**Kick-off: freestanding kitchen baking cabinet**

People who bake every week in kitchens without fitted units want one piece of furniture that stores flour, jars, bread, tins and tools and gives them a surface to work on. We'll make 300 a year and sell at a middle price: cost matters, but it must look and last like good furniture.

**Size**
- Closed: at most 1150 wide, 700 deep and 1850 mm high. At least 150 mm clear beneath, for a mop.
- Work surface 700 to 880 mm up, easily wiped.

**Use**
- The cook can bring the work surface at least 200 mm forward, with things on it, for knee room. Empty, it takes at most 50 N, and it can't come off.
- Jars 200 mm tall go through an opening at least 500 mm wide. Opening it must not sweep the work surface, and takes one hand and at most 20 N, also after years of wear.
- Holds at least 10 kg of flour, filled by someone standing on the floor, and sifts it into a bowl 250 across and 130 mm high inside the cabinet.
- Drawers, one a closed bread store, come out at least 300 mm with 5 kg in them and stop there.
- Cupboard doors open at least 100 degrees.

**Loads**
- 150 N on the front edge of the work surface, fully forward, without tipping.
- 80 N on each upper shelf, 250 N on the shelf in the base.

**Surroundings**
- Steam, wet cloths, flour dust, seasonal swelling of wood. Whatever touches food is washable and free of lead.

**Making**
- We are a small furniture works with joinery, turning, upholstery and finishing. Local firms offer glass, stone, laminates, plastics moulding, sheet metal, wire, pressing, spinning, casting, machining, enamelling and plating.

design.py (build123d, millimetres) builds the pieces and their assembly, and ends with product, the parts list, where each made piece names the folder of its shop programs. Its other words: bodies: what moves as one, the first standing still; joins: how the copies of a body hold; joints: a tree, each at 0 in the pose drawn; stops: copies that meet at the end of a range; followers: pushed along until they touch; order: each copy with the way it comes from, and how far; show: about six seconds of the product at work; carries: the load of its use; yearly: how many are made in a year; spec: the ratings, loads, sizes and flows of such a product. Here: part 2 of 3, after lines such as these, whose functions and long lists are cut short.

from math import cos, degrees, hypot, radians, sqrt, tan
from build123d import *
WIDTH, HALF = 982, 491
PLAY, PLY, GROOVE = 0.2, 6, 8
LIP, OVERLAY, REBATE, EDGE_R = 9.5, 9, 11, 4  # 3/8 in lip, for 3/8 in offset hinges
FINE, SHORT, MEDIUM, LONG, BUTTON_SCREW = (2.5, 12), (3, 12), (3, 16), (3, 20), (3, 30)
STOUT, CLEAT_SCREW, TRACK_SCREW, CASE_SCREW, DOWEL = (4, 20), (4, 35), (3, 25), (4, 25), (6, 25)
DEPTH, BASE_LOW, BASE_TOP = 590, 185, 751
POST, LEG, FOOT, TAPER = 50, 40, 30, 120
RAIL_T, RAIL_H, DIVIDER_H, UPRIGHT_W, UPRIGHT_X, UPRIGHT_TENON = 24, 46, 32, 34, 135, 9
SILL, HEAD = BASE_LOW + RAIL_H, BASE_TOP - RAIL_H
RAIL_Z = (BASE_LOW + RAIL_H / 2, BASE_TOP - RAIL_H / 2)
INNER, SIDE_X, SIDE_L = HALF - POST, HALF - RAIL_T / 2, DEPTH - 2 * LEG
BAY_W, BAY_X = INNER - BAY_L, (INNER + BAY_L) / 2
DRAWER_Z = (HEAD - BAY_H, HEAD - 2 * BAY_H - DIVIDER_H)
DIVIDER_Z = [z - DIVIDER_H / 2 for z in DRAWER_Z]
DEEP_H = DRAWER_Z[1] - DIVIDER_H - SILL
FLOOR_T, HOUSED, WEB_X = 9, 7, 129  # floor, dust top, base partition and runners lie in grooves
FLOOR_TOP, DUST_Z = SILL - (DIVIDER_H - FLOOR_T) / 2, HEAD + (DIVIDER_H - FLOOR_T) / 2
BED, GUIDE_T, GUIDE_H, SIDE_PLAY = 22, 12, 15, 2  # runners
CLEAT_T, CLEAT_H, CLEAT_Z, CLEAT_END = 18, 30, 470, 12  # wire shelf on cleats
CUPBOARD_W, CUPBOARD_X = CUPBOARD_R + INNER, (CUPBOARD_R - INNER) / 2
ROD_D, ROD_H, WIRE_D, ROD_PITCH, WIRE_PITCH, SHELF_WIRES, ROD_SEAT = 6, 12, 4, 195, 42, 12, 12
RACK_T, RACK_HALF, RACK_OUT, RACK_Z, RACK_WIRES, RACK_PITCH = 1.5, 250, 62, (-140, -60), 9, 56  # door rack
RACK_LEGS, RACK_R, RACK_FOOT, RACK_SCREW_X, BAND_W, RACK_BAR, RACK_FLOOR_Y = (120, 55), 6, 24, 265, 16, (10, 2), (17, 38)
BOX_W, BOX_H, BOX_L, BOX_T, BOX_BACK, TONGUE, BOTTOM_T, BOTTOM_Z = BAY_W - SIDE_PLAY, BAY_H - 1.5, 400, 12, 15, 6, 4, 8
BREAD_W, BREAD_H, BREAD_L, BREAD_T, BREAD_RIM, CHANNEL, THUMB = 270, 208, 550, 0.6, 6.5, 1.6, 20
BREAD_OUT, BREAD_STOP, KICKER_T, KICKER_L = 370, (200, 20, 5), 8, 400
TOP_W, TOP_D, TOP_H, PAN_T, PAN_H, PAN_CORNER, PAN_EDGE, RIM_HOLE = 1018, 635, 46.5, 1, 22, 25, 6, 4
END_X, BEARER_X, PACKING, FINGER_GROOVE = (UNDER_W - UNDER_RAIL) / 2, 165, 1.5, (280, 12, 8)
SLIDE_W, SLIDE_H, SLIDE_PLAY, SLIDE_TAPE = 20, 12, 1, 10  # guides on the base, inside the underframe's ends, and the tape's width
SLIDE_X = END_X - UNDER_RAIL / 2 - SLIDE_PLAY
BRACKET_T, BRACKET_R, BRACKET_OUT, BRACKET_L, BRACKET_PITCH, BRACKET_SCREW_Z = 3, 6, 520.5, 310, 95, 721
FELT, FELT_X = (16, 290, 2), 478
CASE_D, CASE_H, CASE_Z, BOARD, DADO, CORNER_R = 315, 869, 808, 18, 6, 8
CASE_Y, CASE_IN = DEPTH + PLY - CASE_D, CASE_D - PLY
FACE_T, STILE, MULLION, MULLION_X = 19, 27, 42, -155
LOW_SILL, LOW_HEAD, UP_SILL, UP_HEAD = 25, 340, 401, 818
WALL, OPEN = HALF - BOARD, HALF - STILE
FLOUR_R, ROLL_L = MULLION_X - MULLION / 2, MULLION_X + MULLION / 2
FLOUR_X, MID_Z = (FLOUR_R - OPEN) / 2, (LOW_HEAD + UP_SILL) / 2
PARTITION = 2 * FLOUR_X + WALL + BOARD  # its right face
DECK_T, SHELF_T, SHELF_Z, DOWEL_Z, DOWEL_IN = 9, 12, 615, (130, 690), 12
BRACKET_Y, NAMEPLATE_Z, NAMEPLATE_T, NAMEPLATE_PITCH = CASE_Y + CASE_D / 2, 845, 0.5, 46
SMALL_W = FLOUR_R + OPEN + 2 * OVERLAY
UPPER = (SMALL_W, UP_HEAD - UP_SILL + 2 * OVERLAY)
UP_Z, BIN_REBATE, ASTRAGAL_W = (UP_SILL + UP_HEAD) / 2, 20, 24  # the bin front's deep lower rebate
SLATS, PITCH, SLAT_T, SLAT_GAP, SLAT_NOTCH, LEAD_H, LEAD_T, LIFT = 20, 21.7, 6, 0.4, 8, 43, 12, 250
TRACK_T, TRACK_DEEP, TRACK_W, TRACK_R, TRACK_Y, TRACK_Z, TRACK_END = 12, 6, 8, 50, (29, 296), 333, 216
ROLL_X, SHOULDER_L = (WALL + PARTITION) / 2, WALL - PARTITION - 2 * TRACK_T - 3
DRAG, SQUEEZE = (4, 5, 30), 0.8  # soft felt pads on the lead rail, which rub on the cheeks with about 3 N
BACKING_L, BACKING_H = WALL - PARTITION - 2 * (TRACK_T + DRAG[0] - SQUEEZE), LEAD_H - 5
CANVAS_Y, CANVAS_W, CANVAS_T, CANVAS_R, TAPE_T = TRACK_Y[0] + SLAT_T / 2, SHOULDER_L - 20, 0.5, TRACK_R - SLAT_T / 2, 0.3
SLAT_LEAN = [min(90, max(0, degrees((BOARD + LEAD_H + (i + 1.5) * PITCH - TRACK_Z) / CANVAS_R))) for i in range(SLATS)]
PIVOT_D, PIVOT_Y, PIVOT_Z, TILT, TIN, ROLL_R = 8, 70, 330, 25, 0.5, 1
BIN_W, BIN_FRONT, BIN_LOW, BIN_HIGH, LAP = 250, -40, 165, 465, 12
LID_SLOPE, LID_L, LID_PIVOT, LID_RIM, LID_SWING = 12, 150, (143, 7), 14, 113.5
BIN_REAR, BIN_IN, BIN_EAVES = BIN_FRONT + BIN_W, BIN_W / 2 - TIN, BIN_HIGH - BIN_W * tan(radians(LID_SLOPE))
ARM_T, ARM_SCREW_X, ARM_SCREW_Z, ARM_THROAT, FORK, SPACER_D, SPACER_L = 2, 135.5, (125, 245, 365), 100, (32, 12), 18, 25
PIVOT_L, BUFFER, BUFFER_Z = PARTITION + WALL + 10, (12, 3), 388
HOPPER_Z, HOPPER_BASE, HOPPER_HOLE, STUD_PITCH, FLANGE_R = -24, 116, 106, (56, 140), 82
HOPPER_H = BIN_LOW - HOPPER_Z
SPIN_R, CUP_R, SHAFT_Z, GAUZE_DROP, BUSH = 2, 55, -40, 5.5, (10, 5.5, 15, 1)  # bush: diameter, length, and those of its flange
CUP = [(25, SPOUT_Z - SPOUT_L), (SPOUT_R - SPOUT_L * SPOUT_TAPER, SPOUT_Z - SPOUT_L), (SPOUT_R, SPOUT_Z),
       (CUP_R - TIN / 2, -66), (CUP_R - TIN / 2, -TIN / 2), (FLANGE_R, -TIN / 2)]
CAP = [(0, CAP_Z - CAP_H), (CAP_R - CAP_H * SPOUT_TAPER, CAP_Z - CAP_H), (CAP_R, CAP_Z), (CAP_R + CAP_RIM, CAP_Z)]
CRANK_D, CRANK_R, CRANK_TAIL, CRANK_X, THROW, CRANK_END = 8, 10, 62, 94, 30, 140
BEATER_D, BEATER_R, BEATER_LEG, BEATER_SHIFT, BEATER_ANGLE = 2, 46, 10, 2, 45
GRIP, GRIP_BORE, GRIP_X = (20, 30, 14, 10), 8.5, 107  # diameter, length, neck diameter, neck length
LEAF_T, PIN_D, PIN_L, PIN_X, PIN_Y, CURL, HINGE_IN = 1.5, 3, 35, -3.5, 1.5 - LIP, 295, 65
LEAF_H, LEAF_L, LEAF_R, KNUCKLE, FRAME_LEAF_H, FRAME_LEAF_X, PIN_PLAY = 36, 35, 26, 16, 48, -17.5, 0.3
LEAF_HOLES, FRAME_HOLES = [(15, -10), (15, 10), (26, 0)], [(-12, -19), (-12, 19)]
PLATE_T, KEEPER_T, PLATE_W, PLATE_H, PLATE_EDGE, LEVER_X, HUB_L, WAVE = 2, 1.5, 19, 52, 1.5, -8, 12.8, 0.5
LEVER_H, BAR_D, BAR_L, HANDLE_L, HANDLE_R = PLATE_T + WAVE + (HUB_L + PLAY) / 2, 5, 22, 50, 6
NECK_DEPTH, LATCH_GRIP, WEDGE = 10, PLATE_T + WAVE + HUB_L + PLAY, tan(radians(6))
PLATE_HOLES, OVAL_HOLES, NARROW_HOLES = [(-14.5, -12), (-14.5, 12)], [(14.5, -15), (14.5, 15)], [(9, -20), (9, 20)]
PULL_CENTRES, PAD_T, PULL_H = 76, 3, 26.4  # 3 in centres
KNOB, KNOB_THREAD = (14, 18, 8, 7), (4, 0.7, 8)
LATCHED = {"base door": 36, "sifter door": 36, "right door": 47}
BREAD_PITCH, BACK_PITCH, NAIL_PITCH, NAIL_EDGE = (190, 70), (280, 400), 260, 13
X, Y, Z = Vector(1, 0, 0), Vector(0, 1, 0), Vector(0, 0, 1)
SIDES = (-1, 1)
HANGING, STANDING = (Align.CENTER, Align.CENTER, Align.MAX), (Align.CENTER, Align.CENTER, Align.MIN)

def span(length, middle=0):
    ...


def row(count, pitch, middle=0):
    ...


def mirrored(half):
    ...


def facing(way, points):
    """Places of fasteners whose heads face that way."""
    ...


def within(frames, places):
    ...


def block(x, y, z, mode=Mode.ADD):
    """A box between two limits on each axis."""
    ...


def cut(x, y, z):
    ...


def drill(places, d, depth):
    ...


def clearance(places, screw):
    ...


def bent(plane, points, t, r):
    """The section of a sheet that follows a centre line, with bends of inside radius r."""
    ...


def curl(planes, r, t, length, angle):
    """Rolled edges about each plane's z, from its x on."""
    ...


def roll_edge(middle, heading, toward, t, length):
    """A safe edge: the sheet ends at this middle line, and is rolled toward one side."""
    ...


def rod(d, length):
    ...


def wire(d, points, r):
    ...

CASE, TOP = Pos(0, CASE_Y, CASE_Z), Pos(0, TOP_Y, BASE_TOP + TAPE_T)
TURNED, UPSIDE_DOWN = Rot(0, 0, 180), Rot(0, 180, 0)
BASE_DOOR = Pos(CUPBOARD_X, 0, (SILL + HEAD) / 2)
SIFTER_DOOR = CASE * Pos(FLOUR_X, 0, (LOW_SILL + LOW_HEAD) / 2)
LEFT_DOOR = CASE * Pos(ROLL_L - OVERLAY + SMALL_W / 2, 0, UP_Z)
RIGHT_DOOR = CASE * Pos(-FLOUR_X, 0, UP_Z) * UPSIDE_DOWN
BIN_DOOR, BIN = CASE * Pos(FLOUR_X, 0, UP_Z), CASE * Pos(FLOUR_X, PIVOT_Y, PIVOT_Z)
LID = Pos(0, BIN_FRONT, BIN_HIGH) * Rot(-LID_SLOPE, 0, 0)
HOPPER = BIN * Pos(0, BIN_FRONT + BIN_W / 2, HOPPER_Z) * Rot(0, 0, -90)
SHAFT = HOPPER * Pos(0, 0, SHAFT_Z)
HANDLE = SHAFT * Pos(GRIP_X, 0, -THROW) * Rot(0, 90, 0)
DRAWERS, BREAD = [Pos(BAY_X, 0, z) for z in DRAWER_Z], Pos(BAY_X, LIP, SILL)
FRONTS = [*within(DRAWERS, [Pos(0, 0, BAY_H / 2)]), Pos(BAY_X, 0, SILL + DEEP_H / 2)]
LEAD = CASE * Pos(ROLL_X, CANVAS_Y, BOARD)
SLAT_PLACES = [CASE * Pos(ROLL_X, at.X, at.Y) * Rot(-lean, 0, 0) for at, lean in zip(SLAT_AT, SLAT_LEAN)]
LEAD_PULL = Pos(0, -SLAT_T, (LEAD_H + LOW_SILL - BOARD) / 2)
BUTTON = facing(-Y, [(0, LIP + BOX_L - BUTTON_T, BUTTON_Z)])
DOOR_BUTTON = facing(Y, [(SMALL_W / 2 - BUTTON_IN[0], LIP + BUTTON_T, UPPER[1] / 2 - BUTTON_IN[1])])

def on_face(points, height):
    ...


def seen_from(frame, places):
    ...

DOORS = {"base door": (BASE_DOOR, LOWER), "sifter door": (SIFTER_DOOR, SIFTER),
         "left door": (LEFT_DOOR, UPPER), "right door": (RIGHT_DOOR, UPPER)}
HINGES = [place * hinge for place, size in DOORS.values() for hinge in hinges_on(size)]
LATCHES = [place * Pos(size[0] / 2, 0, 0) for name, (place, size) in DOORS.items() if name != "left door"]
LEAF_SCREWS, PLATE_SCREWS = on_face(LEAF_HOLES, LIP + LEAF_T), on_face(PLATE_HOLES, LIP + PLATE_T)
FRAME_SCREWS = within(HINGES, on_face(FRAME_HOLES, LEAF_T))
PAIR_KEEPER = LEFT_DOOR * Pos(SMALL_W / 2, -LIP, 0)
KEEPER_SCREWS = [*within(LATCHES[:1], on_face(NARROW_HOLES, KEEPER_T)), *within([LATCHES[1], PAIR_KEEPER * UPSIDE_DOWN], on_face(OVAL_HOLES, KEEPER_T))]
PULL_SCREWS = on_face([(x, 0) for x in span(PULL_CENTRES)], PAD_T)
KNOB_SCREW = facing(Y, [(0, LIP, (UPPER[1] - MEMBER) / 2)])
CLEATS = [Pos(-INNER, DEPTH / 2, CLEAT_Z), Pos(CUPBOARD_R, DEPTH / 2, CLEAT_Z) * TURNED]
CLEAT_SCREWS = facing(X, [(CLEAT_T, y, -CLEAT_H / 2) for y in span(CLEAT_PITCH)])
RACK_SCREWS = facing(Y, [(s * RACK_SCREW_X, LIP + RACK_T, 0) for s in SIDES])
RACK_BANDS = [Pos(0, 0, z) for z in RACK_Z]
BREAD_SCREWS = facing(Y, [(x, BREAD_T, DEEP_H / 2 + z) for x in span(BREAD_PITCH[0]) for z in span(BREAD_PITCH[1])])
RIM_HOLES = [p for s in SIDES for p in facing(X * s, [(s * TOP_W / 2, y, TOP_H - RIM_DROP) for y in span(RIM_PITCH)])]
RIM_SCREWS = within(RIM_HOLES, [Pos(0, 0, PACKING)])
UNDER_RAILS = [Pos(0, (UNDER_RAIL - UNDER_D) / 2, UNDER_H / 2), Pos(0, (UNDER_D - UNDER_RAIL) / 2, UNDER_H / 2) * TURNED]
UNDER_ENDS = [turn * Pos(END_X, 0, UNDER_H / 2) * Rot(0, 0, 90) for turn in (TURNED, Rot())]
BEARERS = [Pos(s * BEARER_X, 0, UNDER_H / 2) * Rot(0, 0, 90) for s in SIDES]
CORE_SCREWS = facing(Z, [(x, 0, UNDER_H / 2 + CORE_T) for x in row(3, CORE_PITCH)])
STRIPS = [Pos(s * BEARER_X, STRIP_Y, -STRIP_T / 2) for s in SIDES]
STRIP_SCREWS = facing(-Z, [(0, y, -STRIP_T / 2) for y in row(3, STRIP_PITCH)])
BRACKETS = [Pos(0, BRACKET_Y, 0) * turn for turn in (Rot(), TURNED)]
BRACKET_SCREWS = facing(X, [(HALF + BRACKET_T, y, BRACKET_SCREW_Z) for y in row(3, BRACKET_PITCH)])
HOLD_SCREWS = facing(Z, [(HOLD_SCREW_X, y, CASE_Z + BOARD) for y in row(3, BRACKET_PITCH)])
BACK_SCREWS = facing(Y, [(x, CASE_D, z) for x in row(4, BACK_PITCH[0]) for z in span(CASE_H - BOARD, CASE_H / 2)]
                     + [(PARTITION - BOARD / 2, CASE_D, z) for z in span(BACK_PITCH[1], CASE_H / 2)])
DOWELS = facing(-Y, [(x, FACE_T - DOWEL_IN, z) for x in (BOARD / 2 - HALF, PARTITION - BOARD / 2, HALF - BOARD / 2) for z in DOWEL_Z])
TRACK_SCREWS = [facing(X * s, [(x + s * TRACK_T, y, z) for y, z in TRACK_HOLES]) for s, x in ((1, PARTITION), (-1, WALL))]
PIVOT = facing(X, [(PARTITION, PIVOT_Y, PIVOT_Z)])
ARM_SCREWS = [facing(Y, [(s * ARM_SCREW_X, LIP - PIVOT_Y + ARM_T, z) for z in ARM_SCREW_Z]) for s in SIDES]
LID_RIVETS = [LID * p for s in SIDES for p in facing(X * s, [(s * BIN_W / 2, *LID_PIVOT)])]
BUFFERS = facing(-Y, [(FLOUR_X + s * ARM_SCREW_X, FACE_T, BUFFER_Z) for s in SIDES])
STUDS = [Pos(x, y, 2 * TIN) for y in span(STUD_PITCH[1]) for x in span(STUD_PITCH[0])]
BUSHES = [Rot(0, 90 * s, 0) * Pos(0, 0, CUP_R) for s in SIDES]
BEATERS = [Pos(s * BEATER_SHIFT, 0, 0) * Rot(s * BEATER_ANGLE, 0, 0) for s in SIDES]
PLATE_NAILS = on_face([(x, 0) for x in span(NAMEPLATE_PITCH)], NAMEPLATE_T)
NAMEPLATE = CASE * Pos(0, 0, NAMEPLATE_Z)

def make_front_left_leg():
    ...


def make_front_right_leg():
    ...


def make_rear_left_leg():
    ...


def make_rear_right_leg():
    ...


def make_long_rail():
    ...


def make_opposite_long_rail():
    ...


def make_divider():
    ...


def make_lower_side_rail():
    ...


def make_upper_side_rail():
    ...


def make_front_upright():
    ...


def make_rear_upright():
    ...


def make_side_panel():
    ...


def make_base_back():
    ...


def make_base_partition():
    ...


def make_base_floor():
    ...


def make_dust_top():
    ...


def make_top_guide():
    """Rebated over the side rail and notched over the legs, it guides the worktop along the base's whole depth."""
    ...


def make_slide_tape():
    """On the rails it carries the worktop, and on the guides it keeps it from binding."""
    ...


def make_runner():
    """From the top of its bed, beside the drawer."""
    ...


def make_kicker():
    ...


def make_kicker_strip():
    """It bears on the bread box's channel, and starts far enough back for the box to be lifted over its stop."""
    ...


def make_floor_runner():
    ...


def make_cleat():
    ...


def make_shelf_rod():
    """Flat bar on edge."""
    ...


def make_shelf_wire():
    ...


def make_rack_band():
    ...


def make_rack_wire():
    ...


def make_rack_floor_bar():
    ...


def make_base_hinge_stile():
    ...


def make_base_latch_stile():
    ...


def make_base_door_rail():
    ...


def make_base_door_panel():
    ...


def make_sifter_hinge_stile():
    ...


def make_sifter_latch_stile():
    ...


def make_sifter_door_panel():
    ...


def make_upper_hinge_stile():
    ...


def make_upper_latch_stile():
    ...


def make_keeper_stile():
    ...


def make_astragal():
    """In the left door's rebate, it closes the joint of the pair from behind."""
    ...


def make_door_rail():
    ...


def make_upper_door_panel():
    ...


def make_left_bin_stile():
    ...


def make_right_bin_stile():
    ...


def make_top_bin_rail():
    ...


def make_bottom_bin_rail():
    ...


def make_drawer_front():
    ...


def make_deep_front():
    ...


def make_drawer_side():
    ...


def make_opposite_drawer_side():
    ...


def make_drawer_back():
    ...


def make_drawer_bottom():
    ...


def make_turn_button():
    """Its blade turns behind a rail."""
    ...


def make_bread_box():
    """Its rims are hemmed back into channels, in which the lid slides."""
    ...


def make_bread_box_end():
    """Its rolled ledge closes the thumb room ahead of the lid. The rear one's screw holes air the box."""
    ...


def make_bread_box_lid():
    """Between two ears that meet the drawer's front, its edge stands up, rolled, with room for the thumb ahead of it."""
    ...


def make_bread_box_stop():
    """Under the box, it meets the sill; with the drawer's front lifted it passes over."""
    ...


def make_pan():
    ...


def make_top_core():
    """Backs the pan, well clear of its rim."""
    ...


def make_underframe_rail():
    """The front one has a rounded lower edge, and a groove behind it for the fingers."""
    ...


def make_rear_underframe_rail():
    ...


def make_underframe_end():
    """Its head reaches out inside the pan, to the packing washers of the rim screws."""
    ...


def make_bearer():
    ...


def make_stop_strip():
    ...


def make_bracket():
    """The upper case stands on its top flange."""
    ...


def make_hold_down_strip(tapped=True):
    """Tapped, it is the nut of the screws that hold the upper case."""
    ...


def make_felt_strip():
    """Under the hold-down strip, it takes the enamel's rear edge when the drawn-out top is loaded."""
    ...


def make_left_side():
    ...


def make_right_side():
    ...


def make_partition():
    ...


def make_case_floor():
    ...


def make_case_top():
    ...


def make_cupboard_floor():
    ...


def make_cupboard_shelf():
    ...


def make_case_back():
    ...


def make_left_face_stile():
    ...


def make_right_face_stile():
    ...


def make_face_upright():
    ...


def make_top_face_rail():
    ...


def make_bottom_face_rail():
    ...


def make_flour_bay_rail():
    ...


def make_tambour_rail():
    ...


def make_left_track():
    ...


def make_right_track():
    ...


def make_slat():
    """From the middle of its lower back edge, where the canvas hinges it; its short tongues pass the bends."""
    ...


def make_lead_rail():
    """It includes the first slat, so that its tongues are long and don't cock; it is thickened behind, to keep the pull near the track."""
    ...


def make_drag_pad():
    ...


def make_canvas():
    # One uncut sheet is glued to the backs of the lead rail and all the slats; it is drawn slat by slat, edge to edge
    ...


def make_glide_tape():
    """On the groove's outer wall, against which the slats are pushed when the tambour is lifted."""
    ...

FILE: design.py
# ======== Flour bin and sifter, of tinned steel
def bin_side(s):
    """Its upper edge is rolled outward."""
    mouth, eaves = Vector(0, BIN_FRONT, BIN_HIGH + LID_RIM), Vector(0, BIN_REAR, BIN_EAVES + LID_RIM)
    with BuildPart() as part:
        with BuildSketch(Plane.YZ):
            Polygon((BIN_REAR, BIN_LOW), tuple(eaves)[1:], tuple(mouth)[1:], (BIN_FRONT, BIN_LOW), align=None)
            with Locations(tuple(LID_RIVETS[0].position)[1:]):
                Circle(1.55, mode=Mode.SUBTRACT)
        extrude(amount=TIN / 2, both=True)
        roll_edge((mouth + eaves) / 2, X.cross((eaves - mouth).normalized()), X * s, TIN, BIN_W + 3)
    return part.part


def make_left_bin_side():
    return bin_side(-1)


def make_right_bin_side():
    return bin_side(1)


def bin_wall(top, lap_top):
    """Its laps are soldered inside the sides, and its upper edge is rolled outward."""
    x, y, wide = BIN_IN - TIN / 2, TIN / 2, 2 * (BIN_IN - 2 * TIN)
    with BuildPart() as part:
        block(span(wide), (0, TIN), (BIN_LOW, top))
        extrude(bent(Plane.XY.offset(BIN_LOW), [(-x, LAP), (-x, y), (x, y), (x, LAP)], TIN, TIN), lap_top - BIN_LOW, dir=Z)
        roll_edge((0, y, top), Z, -Y, TIN, wide)
    return part.part


def make_bin_front():
    return bin_wall(BIN_HIGH - ROLL_R - TIN, BIN_HIGH - 5)


def make_bin_back():
    return bin_wall(BIN_EAVES + 5, BIN_EAVES - LAP - 1)


def tray(half, y, rim):
    x = half - TIN / 2
    extrude(bent(Plane.XZ.offset(-y[0]), [(-x, rim), (-x, TIN / 2), (x, TIN / 2), (x, rim)], TIN, TIN), y[1] - y[0], dir=Y)


def make_bin_lid():
    """Its front edge and its rims are rolled."""
    half, front, rim = BIN_IN - TIN, -6, LID_RIM - ROLL_R - TIN
    with BuildPart() as part:
        tray(half, (front, LID_L), rim)
        roll_edge((0, front, TIN / 2), -Y, Z, TIN, BIN_W - 8)
        for s in SIDES:
            roll_edge((s * (half - TIN / 2), (front + LID_L) / 2, rim), Z, X * -s, TIN, LID_L - front)
        drill(seen_from(LID, LID_RIVETS), 3.3, 2)
    return part.part


def make_bin_roof():
    """Its edge at the mouth is rolled under."""
    front = LID_L + 2 * (ROLL_R + TIN)
    with BuildPart() as part:
        tray(BIN_IN, (front, (BIN_W - TIN - PLAY) / cos(radians(LID_SLOPE))), -LAP)
        roll_edge((0, front, TIN / 2), -Y, -Z, TIN, BIN_W - 8)
    return part.part


def slope_at(z):
    """From the hopper's middle to the middle of its sheet, at that height."""
    return HOPPER_BASE / 2 + (BIN_IN - TIN / 2 - HOPPER_BASE / 2) * (z - TIN / 2) / (HOPPER_H - 2 - TIN / 2)


def slope_from(z):
    """A slope and its lip, which is soldered inside the bin."""
    return [(slope_at(z), z), (BIN_IN - TIN / 2, HOPPER_H - 2), (BIN_IN - TIN / 2, HOPPER_H + LAP)]


def make_hopper():
    """The front and rear slopes are folded up from the base, whose two ears carry the sifter."""
    lip = BIN_IN - 2 * TIN
    with BuildPart() as part:
        extrude(bent(Plane.XZ, mirrored(slope_from(TIN / 2)), TIN, TIN), BIN_W, both=True)
        with BuildSketch(Plane.YZ):
            Polygon(*mirrored([(HOPPER_BASE / 2, -1), (HOPPER_BASE / 2, 2), (lip, HOPPER_H - 4), (lip, HOPPER_H + LAP)]), align=None)
        extrude(amount=BIN_W, both=True, mode=Mode.INTERSECT)
        with BuildSketch():
            RectangleRounded(HOPPER_BASE - 4, 2 * FLANGE_R, 3)
        extrude(amount=TIN)
        drill([Pos(0, 0, TIN)], HOPPER_HOLE, TIN)
        drill(STUDS, 3.4, 2 * TIN)
    return part.part

def make_hopper_side():
    """Its laps are soldered inside the hopper's slopes, and its foot on the ear."""
    lean = slope_at(1) - slope_at(0)
    inset, knee = TIN * hypot(1, lean), HOPPER_H - 2
    half = [(slope_at(2) - inset - 1, 0), (slope_at(2) - inset - 1, 2), (slope_at(knee - 1) - inset - 1, knee - 1),
            (slope_at(knee - 1) - inset - 1, HOPPER_H - PLAY), (BIN_W / 2 - LAP - PLAY, HOPPER_H - PLAY), (BIN_W / 2 - LAP - PLAY, HOPPER_H + LAP)]
    with BuildPart() as part:
        extrude(bent(Plane.YZ, [(FLANGE_R, 1.5 * TIN), *slope_from(1.5 * TIN)], TIN, TIN), BIN_W, both=True)
        with BuildSketch(Plane.XZ):
            Polygon(*mirrored(half), align=None)
        extrude(amount=BIN_W, both=True, mode=Mode.INTERSECT)
        for s in SIDES:
            low, high = (Vector(s * (slope_at(z) - inset), slope_at(z), z) for z in (3, knee - 5))
            seam = Plane(low, x_dir=(high - low).cross(Vector(0, s, -s * lean)), z_dir=high - low)
            lap = seam.to_local_coords(low + seam.z_dir.cross(Vector(-1, 0, s * lean)).normalized() * LAP)
            extrude(bent(seam, [(LAP, 0), (0, 0), (lap.X, lap.Y)], TIN, TIN), (high - low).length, dir=seam.z_dir)
        drill(STUDS, 3.4, TIN)
    return part.part


def bin_arm(s):
    """Its fork stands on the rod, and half tipped the bin is lifted out; tipped right out, its short flange lies on the buffer."""
    x, out, door, top = BIN_W / 2 + ARM_T / 2, ARM_SCREW_X + 5.5, LIP - PIVOT_Y, ARM_SCREW_Z[-1] + 24
    pad, slot, (wide, deep) = FACE_T + BUFFER[1] - PIVOT_Y, PIVOT_D + 0.4, FORK
    edge, at_buffer, upright = pad + 2 * ARM_T, BUFFER_Z - PIVOT_Z, Rot(-TILT, 0, 0)
    heel = [Vector(edge, at_buffer + z).rotate(Axis.Z, -TILT) for z in (26, -30)]
    fork = [Vector(p) for p in ((-wide / 2, -deep), (-slot / 2 - 3, -deep), (0, 0), (slot / 2 + 3, -deep), (wide / 2, -deep))]
    with BuildPart() as part:
        extrude(bent(Plane.XY.offset(-wide), [(x, wide), (x, door + ARM_T / 2), (out, door + ARM_T / 2)], ARM_T, ARM_T), top + wide, dir=Z)
        with BuildSketch(Plane.YZ):
            Polygon(*heel, *fork, (wide, BIN_LOW + 40), (BIN_FRONT + 45, top), (door, top), (door, ARM_THROAT), (heel[0].X, ARM_THROAT), align=None)
            SlotCenterPoint((0, -deep), (0, 0), slot, mode=Mode.SUBTRACT)
        extrude(amount=BIN_W, dir=X, mode=Mode.INTERSECT)
        flange = Plane(upright * Pos(0, 0, at_buffer - 20))
        extrude(bent(flange, [(x, edge + 5), (x, pad + ARM_T / 2), (out, pad + ARM_T / 2)], ARM_T, ARM_T), 20 + BUFFER[0], dir=flange.z_dir)
        clearance(ARM_SCREWS[1], SHORT)
        if s < 0:
            mirror(about=Plane.YZ, mode=Mode.REPLACE)
    return part.part


def make_left_bin_arm():
    return bin_arm(-1)


def make_right_bin_arm():
    return bin_arm(1)


def make_pivot_rod():
    return rod(PIVOT_D, PIVOT_L)


def make_spacer():
    with BuildPart() as part:
        Cylinder(SPACER_D / 2, SPACER_L)
        Hole(PIVOT_D / 2 + 0.25)
    return part.part

def make_sifter_cup():
    with BuildPart() as part:
        revolve(bent(Plane.XZ, CUP, TIN, SPIN_R), Axis.Z)
        drill(facing(X, [(2 * CUP_R, 0, SHAFT_Z)]), BUSH[0] + 0.1, 4 * CUP_R)
        drill(STUDS, 3.4, 3 * TIN)
    return part.part


def make_sifter_cap():
    with BuildPart() as part:
        revolve(bent(Plane.XZ, CAP, TIN, SPIN_R), Axis.Z)
    return part.part


def make_crank():
    with BuildPart() as part:
        add(wire(CRANK_D, [(-CRANK_TAIL, 0, 0), (CRANK_X, 0, 0), (CRANK_X, 0, -THROW), (CRANK_END, 0, -THROW)], CRANK_R))
        drill(within(BEATERS, [Pos(x, 0, CRANK_D) for x in span(2 * BEATER_R)]), BEATER_D + 0.1, 2 * CRANK_D)
    return part.part


def make_beater():
    low, high = -CRANK_D / 2, BEATER_LEG - CRANK_D / 2
    with BuildPart() as part:
        with BuildLine(Plane.XZ) as path:
            Line((-BEATER_R, low), (-BEATER_R, high))
            CenterArc((0, high), BEATER_R, 180, -180)
            Line((BEATER_R, high), (BEATER_R, low))
        with BuildSketch(Plane((-BEATER_R, 0, low))):
            Circle(BEATER_D / 2)
        sweep(path=path.line)
    return part.part


def knob_outline(size):
    """Radius and height of the foot, the top of the neck, the widest point and the crown."""
    d, length, neck, neck_l = size
    return (neck / 2, 0), (neck / 2, neck_l), (d / 2, length - d / 2), (0, length)


def knob(size, bore, depth):
    foot, neck, widest, crown = knob_outline(size)
    with BuildPart() as part:
        with BuildSketch(Plane.XZ):
            with BuildLine():
                Polyline(crown, (0, 0), foot, neck)
                TangentArc(widest, neck, tangent=(0, -1))
                TangentArc(widest, crown, tangent=(0, 1))
            make_face()
        revolve(axis=Axis.Z)
        drill(facing(-Z, [(0, 0, 0)]), bore, depth)
    return part.part


def make_crank_grip():
    """It turns on the crank, between a washer and a push nut."""
    return knob(GRIP, GRIP_BORE, GRIP[1])


# ======== Hardware, from the door's edge on the frame's face
def make_knob():
    with BuildPart() as part:
        add(knob(KNOB, 3.3, KNOB_THREAD[2] + 2))
        drill(facing(-Z, [(0, 0, 0)]), KNOB_THREAD[0], KNOB_THREAD[2])
    return part.part


def make_frame_leaf():
    """It stands up to the door's face, so that the door folds right back."""
    r, ear, rise = (PIN_D + PIN_PLAY) / 2, (LEAF_H - KNUCKLE) / 2 - PIN_PLAY, PIN_Y + 3.5
    x = PIN_X - r - LEAF_T / 2
    with BuildPart() as part:
        with BuildSketch(Plane.XZ) as plate:
            with Locations((FRAME_LEAF_X, 0)):
                Rectangle(x - 1.5 * LEAF_T - FRAME_LEAF_X, FRAME_LEAF_H, align=(Align.MIN, Align.CENTER))
            fillet(plate.vertices(), 2)
        extrude(amount=LEAF_T)
        extrude(bent(Plane.XY, [(FRAME_LEAF_X, -LEAF_T / 2), (x, -LEAF_T / 2), (x, rise)], LEAF_T, LEAF_T), LEAF_H / 2, both=True)
        for z in span(LEAF_H - ear):
            block(span(LEAF_T, x), (rise, PIN_Y), span(ear, z))
            curl([Plane((PIN_X, PIN_Y, z), x_dir=-X, z_dir=Z)], r, LEAF_T, ear, CURL)
        clearance(on_face(FRAME_HOLES, LEAF_T), FINE)
    return part.part


def make_door_leaf():
    y = (-LIP - LEAF_T, -LIP)
    with BuildPart() as part:
        with BuildSketch(Plane.XZ.offset(LIP)) as plate:
            Rectangle(2 * LEAF_L, LEAF_H, align=(Align.MIN, Align.CENTER))
            with Locations((LEAF_L - LEAF_R, 0)):
                Circle(LEAF_R, mode=Mode.INTERSECT)
            fillet([v for v in plate.vertices() if v.X > 0.1 and abs(v.Y) > 1], 5)
        extrude(amount=LEAF_T)
        block((PIN_X, 0), y, span(KNUCKLE))
        curl([Plane((PIN_X, PIN_Y, 0), x_dir=-Y, z_dir=-Z)], PIN_D / 2, LEAF_T, KNUCKLE, CURL)
        clearance(LEAF_SCREWS, FINE)
    return part.part


def half_oval(x, s):
    with Locations((x, 0)):
        Ellipse(PLATE_W, PLATE_H / 2)
        Rectangle(PLATE_W, PLATE_H, align=(Align.MIN if s < 0 else Align.MAX, Align.CENTER), mode=Mode.SUBTRACT)


def make_latch_plate():
    with BuildPart() as part:
        with BuildSketch(Plane.XZ.offset(LIP)):
            half_oval(-PLATE_EDGE, -1)
            with Locations((LEVER_X, 0)):
                Circle(2.05, mode=Mode.SUBTRACT)
        extrude(amount=PLATE_T)
        clearance(PLATE_SCREWS, FINE)
    return part.part


def make_latch_lever(drilled=True):
    """From the middle of its hub; turned over, it serves the other hand."""
    with BuildPart() as part:
        with BuildSketch(Plane.XZ):
            with BuildLine():
                Polyline((0, -HANDLE_L), (0, 0), (BAR_D / 2, 0), (BAR_D / 2, -12))
                drop = Spline((BAR_D / 2, -12), (HANDLE_R, HANDLE_R + 1 - HANDLE_L), tangents=[(0, -1), (0, -1)])
                TangentArc(drop @ 1, (0, -HANDLE_L), tangent=(0, -1))
            make_face()
        revolve(axis=Axis.Z)
        with BuildSketch():
            SlotOverall(NECK_DEPTH, BAR_D - PLAY, rotation=90)
        extrude(amount=HANDLE_R + 1 - HANDLE_L)
        with Locations(Plane.YZ):
            Cylinder(BAR_D / 2, BAR_L, align=STANDING)
        fillet(part.edges().sort_by(Axis.X)[-1], 2)
        Cylinder(4.5, HUB_L, rotation=(90, 0, 0))
        if drilled:
            drill(on_face([(0, 0)], HUB_L / 2), 4.2, HUB_L)
    return part.part


def keeper(rise, holes):
    """Its upstand has a finger with a lead-in, behind which the bar wedges and draws the door tight."""
    t, edge, low = KEEPER_T, PLATE_EDGE + 2 * KEEPER_T, -4
    near, far = rise + LEVER_H - BAR_D / 2 - 1, rise + LEVER_H + BAR_D / 2
    with BuildPart() as part:
        extrude(bent(Plane.XY, [(edge + 1, -t / 2), (PLATE_EDGE + t / 2, -t / 2), (PLATE_EDGE + t / 2, -far - 4.5)], t, t), 9, both=True)
        with BuildSketch(Plane.YZ):
            Polygon((-near, low), (-near, 9), (-far - 4.5, 9), (-far - 4.5, 3), (-far - 1.4, 3), *[(-far - z * WEDGE, z) for z in (1.5, low)], align=None)
        extrude(amount=edge, mode=Mode.SUBTRACT)
        with BuildSketch(Plane.XZ):
            if holes == OVAL_HOLES:
                half_oval(edge, 1)
            else:
                with Locations((holes[0][0], 0)):
                    SlotOverall(PLATE_H, 2 * (holes[0][0] - edge), rotation=90)
        extrude(amount=t)
        clearance(on_face(holes, t), FINE)
    return part.part


def make_narrow_keeper():
    return keeper(LIP, NARROW_HOLES)


def make_offset_keeper():
    return keeper(LIP, OVAL_HOLES)


def make_flush_keeper():
    with BuildPart() as part:
        add(keeper(0, OVAL_HOLES))
        mirror(about=Plane.YZ, mode=Mode.REPLACE)
    return part.part


def make_pull(drilled=True):
    foot = PULL_CENTRES / 2 - 6
    with BuildPart() as part:
        with BuildLine() as bow:
            Spline((-foot, -1, 0), (0, -22, 0), (foot, -1, 0), tangents=[(0.25, -1), (0.25, 1)])
        for u, r in ((0, 2.6), (0.12, 2.6), (0.28, 3.6), (0.5, 4.6), (0.72, 3.6), (0.88, 2.6), (1, 2.6)):
            with BuildSketch(Plane(bow.line @ u, x_dir=Z, z_dir=bow.line % u)):
                Circle(r)
        loft()
        cut(span(PULL_CENTRES), (-PULL_H, -2 * PULL_H), span(20))  # where the gate is linished off
        with BuildSketch(Plane.XZ):
            with Locations(*[(x, 0) for x in span(PULL_CENTRES - 1)]):
                RectangleRounded(18, 15, 3)
        extrude(amount=PAD_T)
        if drilled:
            clearance(PULL_SCREWS, SHORT)
    return part.part


def make_nameplate():
    with BuildPart() as part:
        with BuildSketch(Plane.XZ):
            Ellipse(22, 7)
            SlotOverall(56, 8)
        extrude(amount=NAMEPLATE_T)
        drill(PLATE_NAILS, 1.3, 1)
    return part.part


# ======== Bought parts
def turned(*outline):
    with BuildPart() as part:
        with BuildSketch(Plane.XZ):
            Polygon(*outline, align=None)
        revolve(axis=Axis.Z)
    return part.part


def dome(d, height, z=0, up=1):
    with BuildSketch(Plane.XZ) as head:
        with BuildLine():
            Polyline((d / 2, z), (0, z), (0, z + up * height))
            TangentArc((0, z + up * height), (d / 2, z), tangent=(1, 0))
        make_face()
    revolve(head.sketch, Axis.Z)


def wood_screw(size, round_head=True):
    d, length = size
    with BuildPart() as part:
        shank = [(0, 0), (0, -length), (d / 2, 1.2 * d - length)]
        add(turned(*shank, (d / 2, 0)) if round_head else turned(*shank, (d / 2, -d / 2), (d, 0)))
        if round_head:
            dome(2 * d, 0.7 * d)
            cut(span(2 * d), span(0.25 * d), (0.3 * d, d))
    return part.part


def headed(d, length, head, height, both=False):
    """Machine screws, nails and rivets."""
    with BuildPart() as part:
        Cylinder(d / 2, length, align=HANGING)
        dome(head, height)
        if both:
            dome(head, height, -length, -1)
    return part.part


def washer(bore, d, t):
    return turned((bore / 2, 0), (d / 2, 0), (d / 2, t), (bore / 2, t))


def make_gauze():
    r = CUP_R - TIN
    with BuildPart() as part:
        Sphere(r - 0.1)
        Sphere(r - 0.6, mode=Mode.SUBTRACT)
        cut(span(2 * r), span(2 * r), (-GAUZE_DROP, r))
        add(Pos(0, 0, -GAUZE_DROP - 6) * washer(2 * r - 1.8, 2 * r - PLAY, 6))
    return part.part


def copies(piece, places):
    return [place * piece for place in places]


LEVERS = [latch * Pos(LEVER_X, -LIP - LEVER_H, 0) * (Rot(180, 0, 0) if latch is LATCHES[2] else Rot()) for latch in LATCHES]
DOOR_RAILS = [place * turn * Pos(0, 0, (size[1] - UPPER[1]) / 2) for place, size in list(DOORS.values())[1:] for turn in (Rot(), UPSIDE_DOWN)]
PULLS = [*within(FRONTS, [Pos(0, -LIP, 0)]), LEAD * LEAD_PULL]
BUTTONS = [*within(DRAWERS, [Plane(BUTTON[0].position, x_dir=X, z_dir=-Y).location]), LEFT_DOOR * Plane(DOOR_BUTTON[0].position, x_dir=-X, z_dir=Y).location]
RUNNERS = [Pos(BAY_X, DEPTH / 2, 0) * turn for turn in (Rot(), TURNED)]
ALONG_X, ALONG_Y = Rot(0, 90, 0), Rot(90, 0, 0)

if __name__ == "__main__":
    fine, short, medium, button_screw = (wood_screw(size) for size in (FINE, SHORT, MEDIUM, BUTTON_SCREW))
    collar, bush = washer(8.4, 16, 1.6), washer(CRANK_D + 0.1, BUSH[2], BUSH[3]) + Pos(0, 0, BUSH[3] - BUSH[1]) * washer(CRANK_D + 0.1, *BUSH[:2])
    assembly = Compound(children=[
        Pos(-HALF, 0, 0) * make_front_left_leg(),  # Front left leg-1
        Pos(HALF, 0, 0) * make_front_right_leg(),  # Front right leg-1
        Pos(-HALF, DEPTH, 0) * TURNED * make_rear_left_leg(),  # Rear left leg-1
        Pos(HALF, DEPTH, 0) * TURNED * make_rear_right_leg(),  # Rear right leg-1
        *copies(make_long_rail(), [Pos(0, RAIL_T / 2, RAIL_Z[0]), Pos(0, DEPTH - RAIL_T / 2, RAIL_Z[1]) * Rot(180, 0, 0)]),  # Long rail
        *copies(make_opposite_long_rail(), [Pos(0, RAIL_T / 2, RAIL_Z[1]) * UPSIDE_DOWN, Pos(0, DEPTH - RAIL_T / 2, RAIL_Z[0]) * TURNED]),  # Opposite long rail
        Pos(UPRIGHT_X, 0, 0) * make_front_upright(),  # Front upright-1
        Pos(UPRIGHT_X, DEPTH, 0) * make_rear_upright(),  # Rear upright-1
        *copies(make_divider(), within(RUNNERS, [Pos(0, (RAIL_T - DEPTH) / 2, z) for z in DIVIDER_Z])),  # Divider
        *copies(make_lower_side_rail(), [Pos(s * SIDE_X, DEPTH / 2, RAIL_Z[0]) * Rot(0, 0, 90 * s) for s in SIDES]),  # Lower side rail
        *copies(make_upper_side_rail(), [Pos(s * SIDE_X, DEPTH / 2, RAIL_Z[1]) * Rot(0, 0, 90) for s in SIDES]),  # Upper side rail
        *copies(make_side_panel(), [Pos(s * SIDE_X, DEPTH / 2, (SILL + HEAD) / 2) for s in SIDES]),  # Side panel
        Pos(0, DEPTH / 2, FLOOR_TOP) * make_base_floor(),  # Base floor-1
        Pos(WEB_X, DEPTH / 2, (FLOOR_TOP + DUST_Z) / 2) * make_base_partition(),  # Base partition-1
        Pos(0, DEPTH / 2, DUST_Z + FLOOR_T) * make_dust_top(),  # Dust top-1
        *copies(make_top_guide(), [Pos(0, DEPTH / 2, 0) * turn for turn in (TURNED, Rot())]),  # Top guide
        *copies(make_slide_tape(), [*[Pos(s * SIDE_X, DEPTH / 2, BASE_TOP + TAPE_T / 2) for s in SIDES], Pos(0, RAIL_T / 2, BASE_TOP + TAPE_T / 2) * Rot(0, 0, 90), *[Pos(s * (SLIDE_X + TAPE_T / 2), DEPTH / 2, BASE_TOP + SLIDE_H / 2) * ALONG_X for s in SIDES]]),  # Slide tape
        Pos(0, DEPTH + PLY / 2, (BASE_LOW + BASE_TOP) / 2) * make_base_back(),  # Base back-1
        *copies(headed(1.6, 25, 3.5, 0.6), facing(Y, [(x, DEPTH + PLY, z) for x in row(4, NAIL_PITCH) for z in (BASE_LOW + NAIL_EDGE, BASE_TOP - NAIL_EDGE)])),  # Back nail
        *copies(make_runner(), within(RUNNERS, [Pos(BAY_W / 2, 0, z) for z in DRAWER_Z])),  # Runner
        *copies(make_kicker(), within(RUNNERS, [Pos((BAY_W - BED) / 2, 0, (HEAD + DUST_Z) / 2)])),  # Kicker
        *copies(make_kicker_strip(), [Pos(BAY_X + s * (BAY_W - BED) / 2, DEPTH - LEG - KICKER_L / 2, SILL + DEEP_H - KICKER_T / 2) for s in (1, -1)]),  # Kicker strip
        *copies(make_floor_runner(), within(RUNNERS, [Pos((BREAD_W + SIDE_PLAY) / 2, 0, SILL)])),  # Floor runner
        *copies(make_cleat(), CLEATS),  # Cleat
        *copies(wood_screw(CLEAT_SCREW, False), within(CLEATS, CLEAT_SCREWS)),  # Cleat screw

        *copies(make_shelf_rod(), [Pos(CUPBOARD_X, y, CLEAT_Z + 1 - ROD_H / 2) * ALONG_X for y in row(3, ROD_PITCH, DEPTH / 2)]),  # Shelf rod
        *copies(make_shelf_wire(), [Pos(x, DEPTH / 2, CLEAT_Z + 0.97 + WIRE_D / 2) * ALONG_Y for x in row(SHELF_WIRES, WIRE_PITCH, CUPBOARD_X)]),  # Shelf wire
        *copies(make_drawer_front(), FRONTS[:2]),  # Drawer front
        *copies(make_drawer_side(), within(DRAWERS, [Pos(BOX_W / 2 - BOX_T, LIP, 0)])),  # Drawer side
        *copies(make_opposite_drawer_side(), within(DRAWERS, [Pos(BOX_T - BOX_W / 2, LIP, 0)])),  # Opposite drawer side
        *copies(make_drawer_back(), within(DRAWERS, [Pos(0, LIP + BOX_L, 0)])),  # Drawer back
        *copies(make_drawer_bottom(), within(DRAWERS, [Pos(0, LIP + BOX_L / 2, BOTTOM_Z + BOTTOM_T / 2)])),  # Drawer bottom
        *copies(make_turn_button(), BUTTONS),  # Turn button
        *copies(washer(3.2, 7, WAVE), BUTTONS),  # Button washer
        *copies(button_screw, within(BUTTONS, [Pos(0, 0, WAVE)])),  # Button screw
        FRONTS[2] * make_deep_front(),  # Deep front-1
        BREAD * make_bread_box(),  # Bread box-1
        *copies(make_bread_box_end(), [BREAD, BREAD * Pos(0, BREAD_L, 0) * TURNED]),  # Bread box end
        BREAD * Pos(0, 0, BREAD_H) * make_bread_box_lid(),  # Bread box lid-1
        Pos(BAY_X, RAIL_T + BREAD_OUT + BREAD_STOP[1] / 2, SILL - BREAD_STOP[2] / 2) * make_bread_box_stop(),  # Bread box stop-1
        *copies(short, within([BREAD], BREAD_SCREWS)),  # Bread box screw
        TOP * make_pan(),  # Pan-1
        TOP * make_top_core(),  # Top core-1
        *copies(washer(3.2, 9, PACKING), within([TOP], within(RIM_HOLES, [Pos(0, 0, -PAN_T - PACKING)]) + RIM_HOLES)),  # Rim washer
        *copies(wood_screw(LONG), within([TOP], RIM_SCREWS)),  # Rim screw
        TOP * UNDER_RAILS[0] * make_underframe_rail(),  # Underframe rail-1
        TOP * UNDER_RAILS[1] * make_rear_underframe_rail(),  # Rear underframe rail-1
        *copies(make_underframe_end(), within([TOP], UNDER_ENDS)),  # Underframe end
        *copies(make_bearer(), within([TOP], BEARERS)),  # Bearer

        *copies(wood_screw(LONG, False), within([TOP], within(UNDER_RAILS, CORE_SCREWS))),  # Core screw
        *copies(make_stop_strip(), within([TOP], STRIPS)),  # Stop strip
        *copies(wood_screw(CLEAT_SCREW, False), within([TOP], within(STRIPS, STRIP_SCREWS))),  # Strip screw
        *copies(make_bracket(), BRACKETS),  # Bracket
        *copies(wood_screw(STOUT), within(BRACKETS, BRACKET_SCREWS)),  # Bracket screw
        *copies(make_hold_down_strip(), BRACKETS),  # Hold-down strip
        *copies(make_felt_strip(), within(BRACKETS, [Pos(FELT_X, 0, CASE_Z - 2 * BRACKET_T - FELT[2] / 2)])),  # Felt strip
        *copies(washer(4.3, 9, 0.8), within(BRACKETS, HOLD_SCREWS)),  # Hold-down washer
        *copies(headed(*CASE_SCREW, 8, 3.1), within(within(BRACKETS, HOLD_SCREWS), [Pos(0, 0, 0.8)])),  # Hold-down screw
        CASE * make_left_side(),  # Left side-1
        CASE * make_right_side(),  # Right side-1
        CASE * make_partition(),  # Partition-1
        CASE * make_case_floor(),  # Case floor-1
        CASE * make_case_top(),  # Case top-1
        CASE * Pos(ROLL_X, (FACE_T + CASE_IN) / 2, UP_SILL - DECK_T / 2) * make_cupboard_floor(),  # Cupboard floor-1
        CASE * Pos(ROLL_X, (FACE_T + CASE_IN) / 2, SHELF_Z - SHELF_T / 2) * make_cupboard_shelf(),  # Cupboard shelf-1
        CASE * make_case_back(),  # Case back-1
        *copies(wood_screw(LONG, False), within([CASE], BACK_SCREWS)),  # Back screw
        CASE * make_left_face_stile(),  # Left face stile-1
        CASE * make_right_face_stile(),  # Right face stile-1
        CASE * make_face_upright(),  # Face upright-1
        CASE * Pos(0, FACE_T / 2, (UP_HEAD + CASE_H) / 2) * make_top_face_rail(),  # Top face rail-1
        CASE * Pos(0, FACE_T / 2, LOW_SILL / 2) * make_bottom_face_rail(),  # Bottom face rail-1
        CASE * Pos(FLOUR_X, FACE_T / 2, MID_Z) * make_flour_bay_rail(),  # Flour bay rail-1
        CASE * Pos((ROLL_L + OPEN) / 2, FACE_T / 2, MID_Z) * make_tambour_rail(),  # Tambour rail-1
        *copies(rod(*DOWEL), [CASE * place * Pos(0, 0, -0.5 - DOWEL[1] / 2) for place in DOWELS]),  # Dowel
        CASE * make_left_track(),  # Left track-1
        CASE * make_right_track(),  # Right track-1
        *copies(wood_screw(TRACK_SCREW, False), within([CASE], TRACK_SCREWS[0] + TRACK_SCREWS[1])),  # Track screw
        *copies(make_glide_tape(), [CASE * Pos(x, 0, 0) for x in span(WALL - PARTITION - 2 * TRACK_T + TRACK_DEEP, ROLL_X)]),  # Glide tape
        LEAD * make_lead_rail(),  # Lead rail-1
        *copies(make_drag_pad(), [LEAD * Pos(x, LEAD_T - SLAT_T - DRAG[1] / 2, BACKING_H / 2) for x in span(BACKING_L + DRAG[0])]),  # Drag pad
        *copies(make_slat(), SLAT_PLACES),  # Slat
        *copies(make_canvas(), [*SLAT_PLACES, LEAD * Pos(0, 0, LEAD_H)]),  # Canvas
        BASE_DOOR * make_base_hinge_stile(),  # Base hinge stile-1
        BASE_DOOR * make_base_latch_stile(),  # Base latch stile-1
        *copies(make_base_door_rail(), [BASE_DOOR, BASE_DOOR * UPSIDE_DOWN]),  # Base door rail
        BASE_DOOR * make_base_door_panel(),  # Base door panel-1
        *copies(make_rack_band(), within([BASE_DOOR], RACK_BANDS)),  # Rack band
        *copies(make_rack_wire(), [BASE_DOOR * Pos(x, RACK_OUT + 0.03 - (RACK_T + WIRE_D) / 2, RACK_Z[1] + BAND_W / 2) for x in row(RACK_WIRES, RACK_PITCH)]),  # Rack wire
        *copies(make_rack_floor_bar(), [BASE_DOOR * Pos(0, y, RACK_Z[1] + BAND_W / 2 - RACK_LEGS[0] + (WIRE_D + RACK_BAR[1]) / 2 - 0.03) for y in RACK_FLOOR_Y]),  # Rack floor bar
        *copies(short, within([BASE_DOOR], within(RACK_BANDS, RACK_SCREWS))),  # Rack screw
        SIFTER_DOOR * make_sifter_hinge_stile(),  # Sifter hinge stile-1
        SIFTER_DOOR * make_sifter_latch_stile(),  # Sifter latch stile-1
        SIFTER_DOOR * make_sifter_door_panel(),  # Sifter door panel-1
        *copies(make_upper_hinge_stile(), [LEFT_DOOR, RIGHT_DOOR]),  # Upper hinge stile
        LEFT_DOOR * make_keeper_stile(),  # Keeper stile-1
        LEFT_DOOR * Pos(SMALL_W / 2 - REBATE + ASTRAGAL_W / 2, LIP / 2, 0) * make_astragal(),  # Astragal-1
        RIGHT_DOOR * make_upper_latch_stile(),  # Upper latch stile-1
        *copies(make_door_rail(), DOOR_RAILS),  # Door rail
        *copies(make_upper_door_panel(), [LEFT_DOOR, RIGHT_DOOR, BIN_DOOR]),  # Upper door panel
        BIN_DOOR * make_left_bin_stile(),  # Left bin stile-1
        BIN_DOOR * make_right_bin_stile(),  # Right bin stile-1
        BIN_DOOR * make_top_bin_rail(),  # Top bin rail-1
        BIN_DOOR * make_bottom_bin_rail(),  # Bottom bin rail-1
        BIN_DOOR * KNOB_SCREW[0] * Pos(0, 0, -2 * LIP) * UPSIDE_DOWN * make_knob(),  # Knob-1
        BIN_DOOR * KNOB_SCREW[0] * headed(4, 25, 8, 3.1),  # Knob screw-1
        BIN * Pos((TIN - BIN_W) / 2, 0, 0) * make_left_bin_side(),  # Left bin side-1
        BIN * Pos((BIN_W - TIN) / 2, 0, 0) * make_right_bin_side(),  # Right bin side-1
        BIN * Pos(0, BIN_FRONT, 0) * make_bin_front(),  # Bin front-1
        BIN * Pos(0, BIN_REAR, 0) * TURNED * make_bin_back(),  # Bin back-1
        BIN * LID * make_bin_roof(),  # Bin roof-1
        BIN * LID * make_bin_lid(),  # Bin lid-1
        *copies(headed(3, 3 * TIN, 5.25, 1.8, both=True), within([BIN], LID_RIVETS)),  # Lid rivet
        HOPPER * make_hopper(),  # Hopper-1
        *copies(make_hopper_side(), [HOPPER * TURNED, HOPPER]),  # Hopper side
        BIN * make_left_bin_arm(),  # Left bin arm-1
        BIN * make_right_bin_arm(),  # Right bin arm-1
        *copies(short, within([BIN], ARM_SCREWS[0] + ARM_SCREWS[1])),  # Arm screw
        CASE * PIVOT[0] * Pos(0, 0, -PIVOT_L / 2) * make_pivot_rod(),  # Pivot rod-1
        *copies(make_spacer(), [BIN * Pos(x, 0, 0) * ALONG_X for x in span(2 * (WALL + FLOUR_X) - SPACER_L)]),  # Spacer
        *copies(turned((0, 0), (0, -BUFFER[1]), (BUFFER[0] / 2 - 1, -BUFFER[1]), (BUFFER[0] / 2, 0)), within([CASE], BUFFERS)),  # Bin buffer
        HOPPER * make_sifter_cup(),  # Sifter cup-1
        HOPPER * make_sifter_cap(),  # Sifter cap-1
        SHAFT * make_gauze(),  # Gauze-1
        SHAFT * make_crank(),  # Crank-1
        *copies(make_beater(), within([SHAFT], BEATERS)),  # Beater
        *copies(bush, within([SHAFT], BUSHES)),  # Crank bush
        *copies(collar, [*within([SHAFT], within(BUSHES, [Pos(0, 0, BUSH[3] + PLAY)])), HANDLE * Pos(0, 0, -2)]),  # Crank collar
        HANDLE * make_crank_grip(),  # Crank grip-1
        HANDLE * Pos(0, 0, GRIP[1] - 0.5) * washer(CRANK_D, 15, 1.3),  # Push nut-1
        *copies(headed(3, 8, 5.6, 2.4), within([HOPPER], STUDS)),  # Sifter screw
        *copies(turned((1.5, 0), (3, 0), (3, 3.9), (6, 3.9), (6, 6.9), (1.5, 6.9)), [HOPPER * stud * Pos(0, 0, -3 * TIN) * UPSIDE_DOWN for stud in STUDS]),  # Sifter nut
        *copies(make_frame_leaf(), HINGES),  # Frame leaf
        *copies(make_door_leaf(), HINGES),  # Door leaf
        *copies(turned((0, 0), (PIN_D / 2, 0), (PIN_D / 2, PIN_L), (0, PIN_L)), within(HINGES, [Pos(PIN_X, PIN_Y, -PIN_L / 2)])),  # Hinge pin
        *copies(fine, FRAME_SCREWS),  # Frame screw
        *copies(fine, within(HINGES, LEAF_SCREWS)),  # Leaf screw

        *copies(make_latch_plate(), LATCHES),  # Latch plate
        *copies(make_latch_lever(), LEVERS),  # Latch lever
        *copies(washer(4.3, 9, WAVE), within(LATCHES, on_face([(LEVER_X, 0)], LIP + PLATE_T))),  # Wave washer
        *copies(headed(4, LATCH_GRIP, 7, 2.4, both=True), within(LATCHES, on_face([(LEVER_X, 0)], LIP + LEVER_H + (HUB_L + PLAY) / 2))),  # Latch rivet
        *copies(fine, within(LATCHES, PLATE_SCREWS)),  # Latch screw
        LATCHES[0] * make_narrow_keeper(),  # Narrow keeper-1
        LATCHES[1] * make_offset_keeper(),  # Offset keeper-1
        PAIR_KEEPER * make_flush_keeper(),  # Flush keeper-1
        *copies(fine, KEEPER_SCREWS),  # Keeper screw
        *copies(make_pull(), PULLS),  # Pull
        *copies(medium, within(PULLS[:3], PULL_SCREWS)),  # Pull screw
        *copies(short, within(PULLS[3:], PULL_SCREWS)),  # Tambour screw
        NAMEPLATE * make_nameplate(),  # Nameplate-1
        *copies(headed(1.2, 10, 2.6, 0.8), within([NAMEPLATE], PLATE_NAILS)),  # Nameplate nail
    ])


# ======== The product
def named(text):
    """'Slat 1-3, Pan' stands for Slat-1, Slat-2, Slat-3 and Pan-1."""
    names = []
    for item in text.split(", "):
        name, _, numbers = item.rpartition(" ") if item[-1].isdigit() else (item, "", "1")
        ends = [int(n) for n in numbers.split("-")]
        names += [f"{name}-{n}" for n in range(ends[0], ends[-1] + 1)]
    return names


def run(name, count, group):
    """The copies of one group, where each group has so many."""
    return f"{name} {group * count + 1}-{group * count + count}"


def made(material, finish, names):
    return {name: {"folder": name.lower().replace(" ", "_").replace("-", "_"), "material": material, "finish": finish} for name in names.split(", ")}


def round_head(size):
    d, length = size
    return {"bought": f"slotted round head wood screw {d} x {length}", "material": "steel", "finish": "nickel",
            "threads": [{"male": True, "d": d, "pitch": -0.45 * d, "from": [0, 0, 0], "to": [0, 0, -length]}]}


def countersunk(size):
    return {"bought": "WOOD {}x{}".format(*size)}


def join(first, second, kind="glue"):
    return [[a, b, kind] for a in named(first) for b in named(second)]


def put(names, way=None, travel=60):
    return {"put": [names] if names[0] == "@" else named(names), **({"from": list(way), "travel": travel} if way else {})}


def group(name, *steps):
    return {"group": name, "steps": list(steps)}


def point(place, x=0, y=0, z=0):
    return list((place * Pos(x, y, z)).position)


def joint(name, kind, on, at, axis, limits=None, **more):
    return {"name": name, "type": kind, "on": on, "moves": name, "at": at, "axis": list(axis), **({"range": limits} if limits else {}), **more}


def stop(name, at, pair):
    return {"joint": name, "at": at, "between": named(pair)}


# Hinge stile, latch stile, rails and panel of each door
FRAMES = {"base door": ("Base hinge stile", "Base latch stile", "Base door rail 1-2", "Base door panel"),
          "sifter door": ("Sifter hinge stile", "Sifter latch stile", "Door rail 1-2", "Sifter door panel"),
          "left door": ("Upper hinge stile 1", "Keeper stile", "Door rail 3-4", "Upper door panel 1"),
          "right door": ("Upper hinge stile 2", "Upper latch stile", "Door rail 5-6", "Upper door panel 2"),
          "bin": ("Left bin stile", "Right bin stile", "Top bin rail, Bottom bin rail", "Upper door panel 3")}
ON_DOOR = {"base door": "Rack band 1-2, Rack floor bar 1-2, Rack screw 1-4, " + run("Rack wire", RACK_WIRES, 0),
           "left door": "Astragal, Flush keeper, Keeper screw 5-6, Button washer 3, Button screw 3"}
TRAYS = ("top drawer", "second drawer")
TRAY = "Drawer front, Drawer side, Opposite drawer side, Drawer back, Drawer bottom, Pull, Button washer, Button screw"
CURTAIN = ["tambour"] + [f"slat {i + 1}" for i in range(SLATS)]
SLAT_BEND = [b - a for a, b in zip([0, *SLAT_LEAN], SLAT_LEAN)]


def door_copies(i, name):
    text = [*FRAMES[name], run("Door leaf", 2, i), run("Hinge pin", 2, i), run("Leaf screw", 6, i)]
    if name in LATCHED:
        k = list(LATCHED).index(name)
        text += [run(piece, count, k) for piece, count in (("Latch plate", 1), ("Wave washer", 1), ("Latch rivet", 1), ("Latch screw", 2))]
    return named(", ".join(text + ([ON_DOOR[name]] if name in ON_DOOR else [])))


def frame_steps(name):
    left, right, rails, panel = FRAMES[name]
    top, bottom = named(rails)
    s = -1 if name == "right door" else 1
    return [put(panel), {**put(panel, Z * s), "put": [top]}, {**put(panel, Z * -s), "put": [bottom]}, put(left, X * -s), put(right, X * s)]
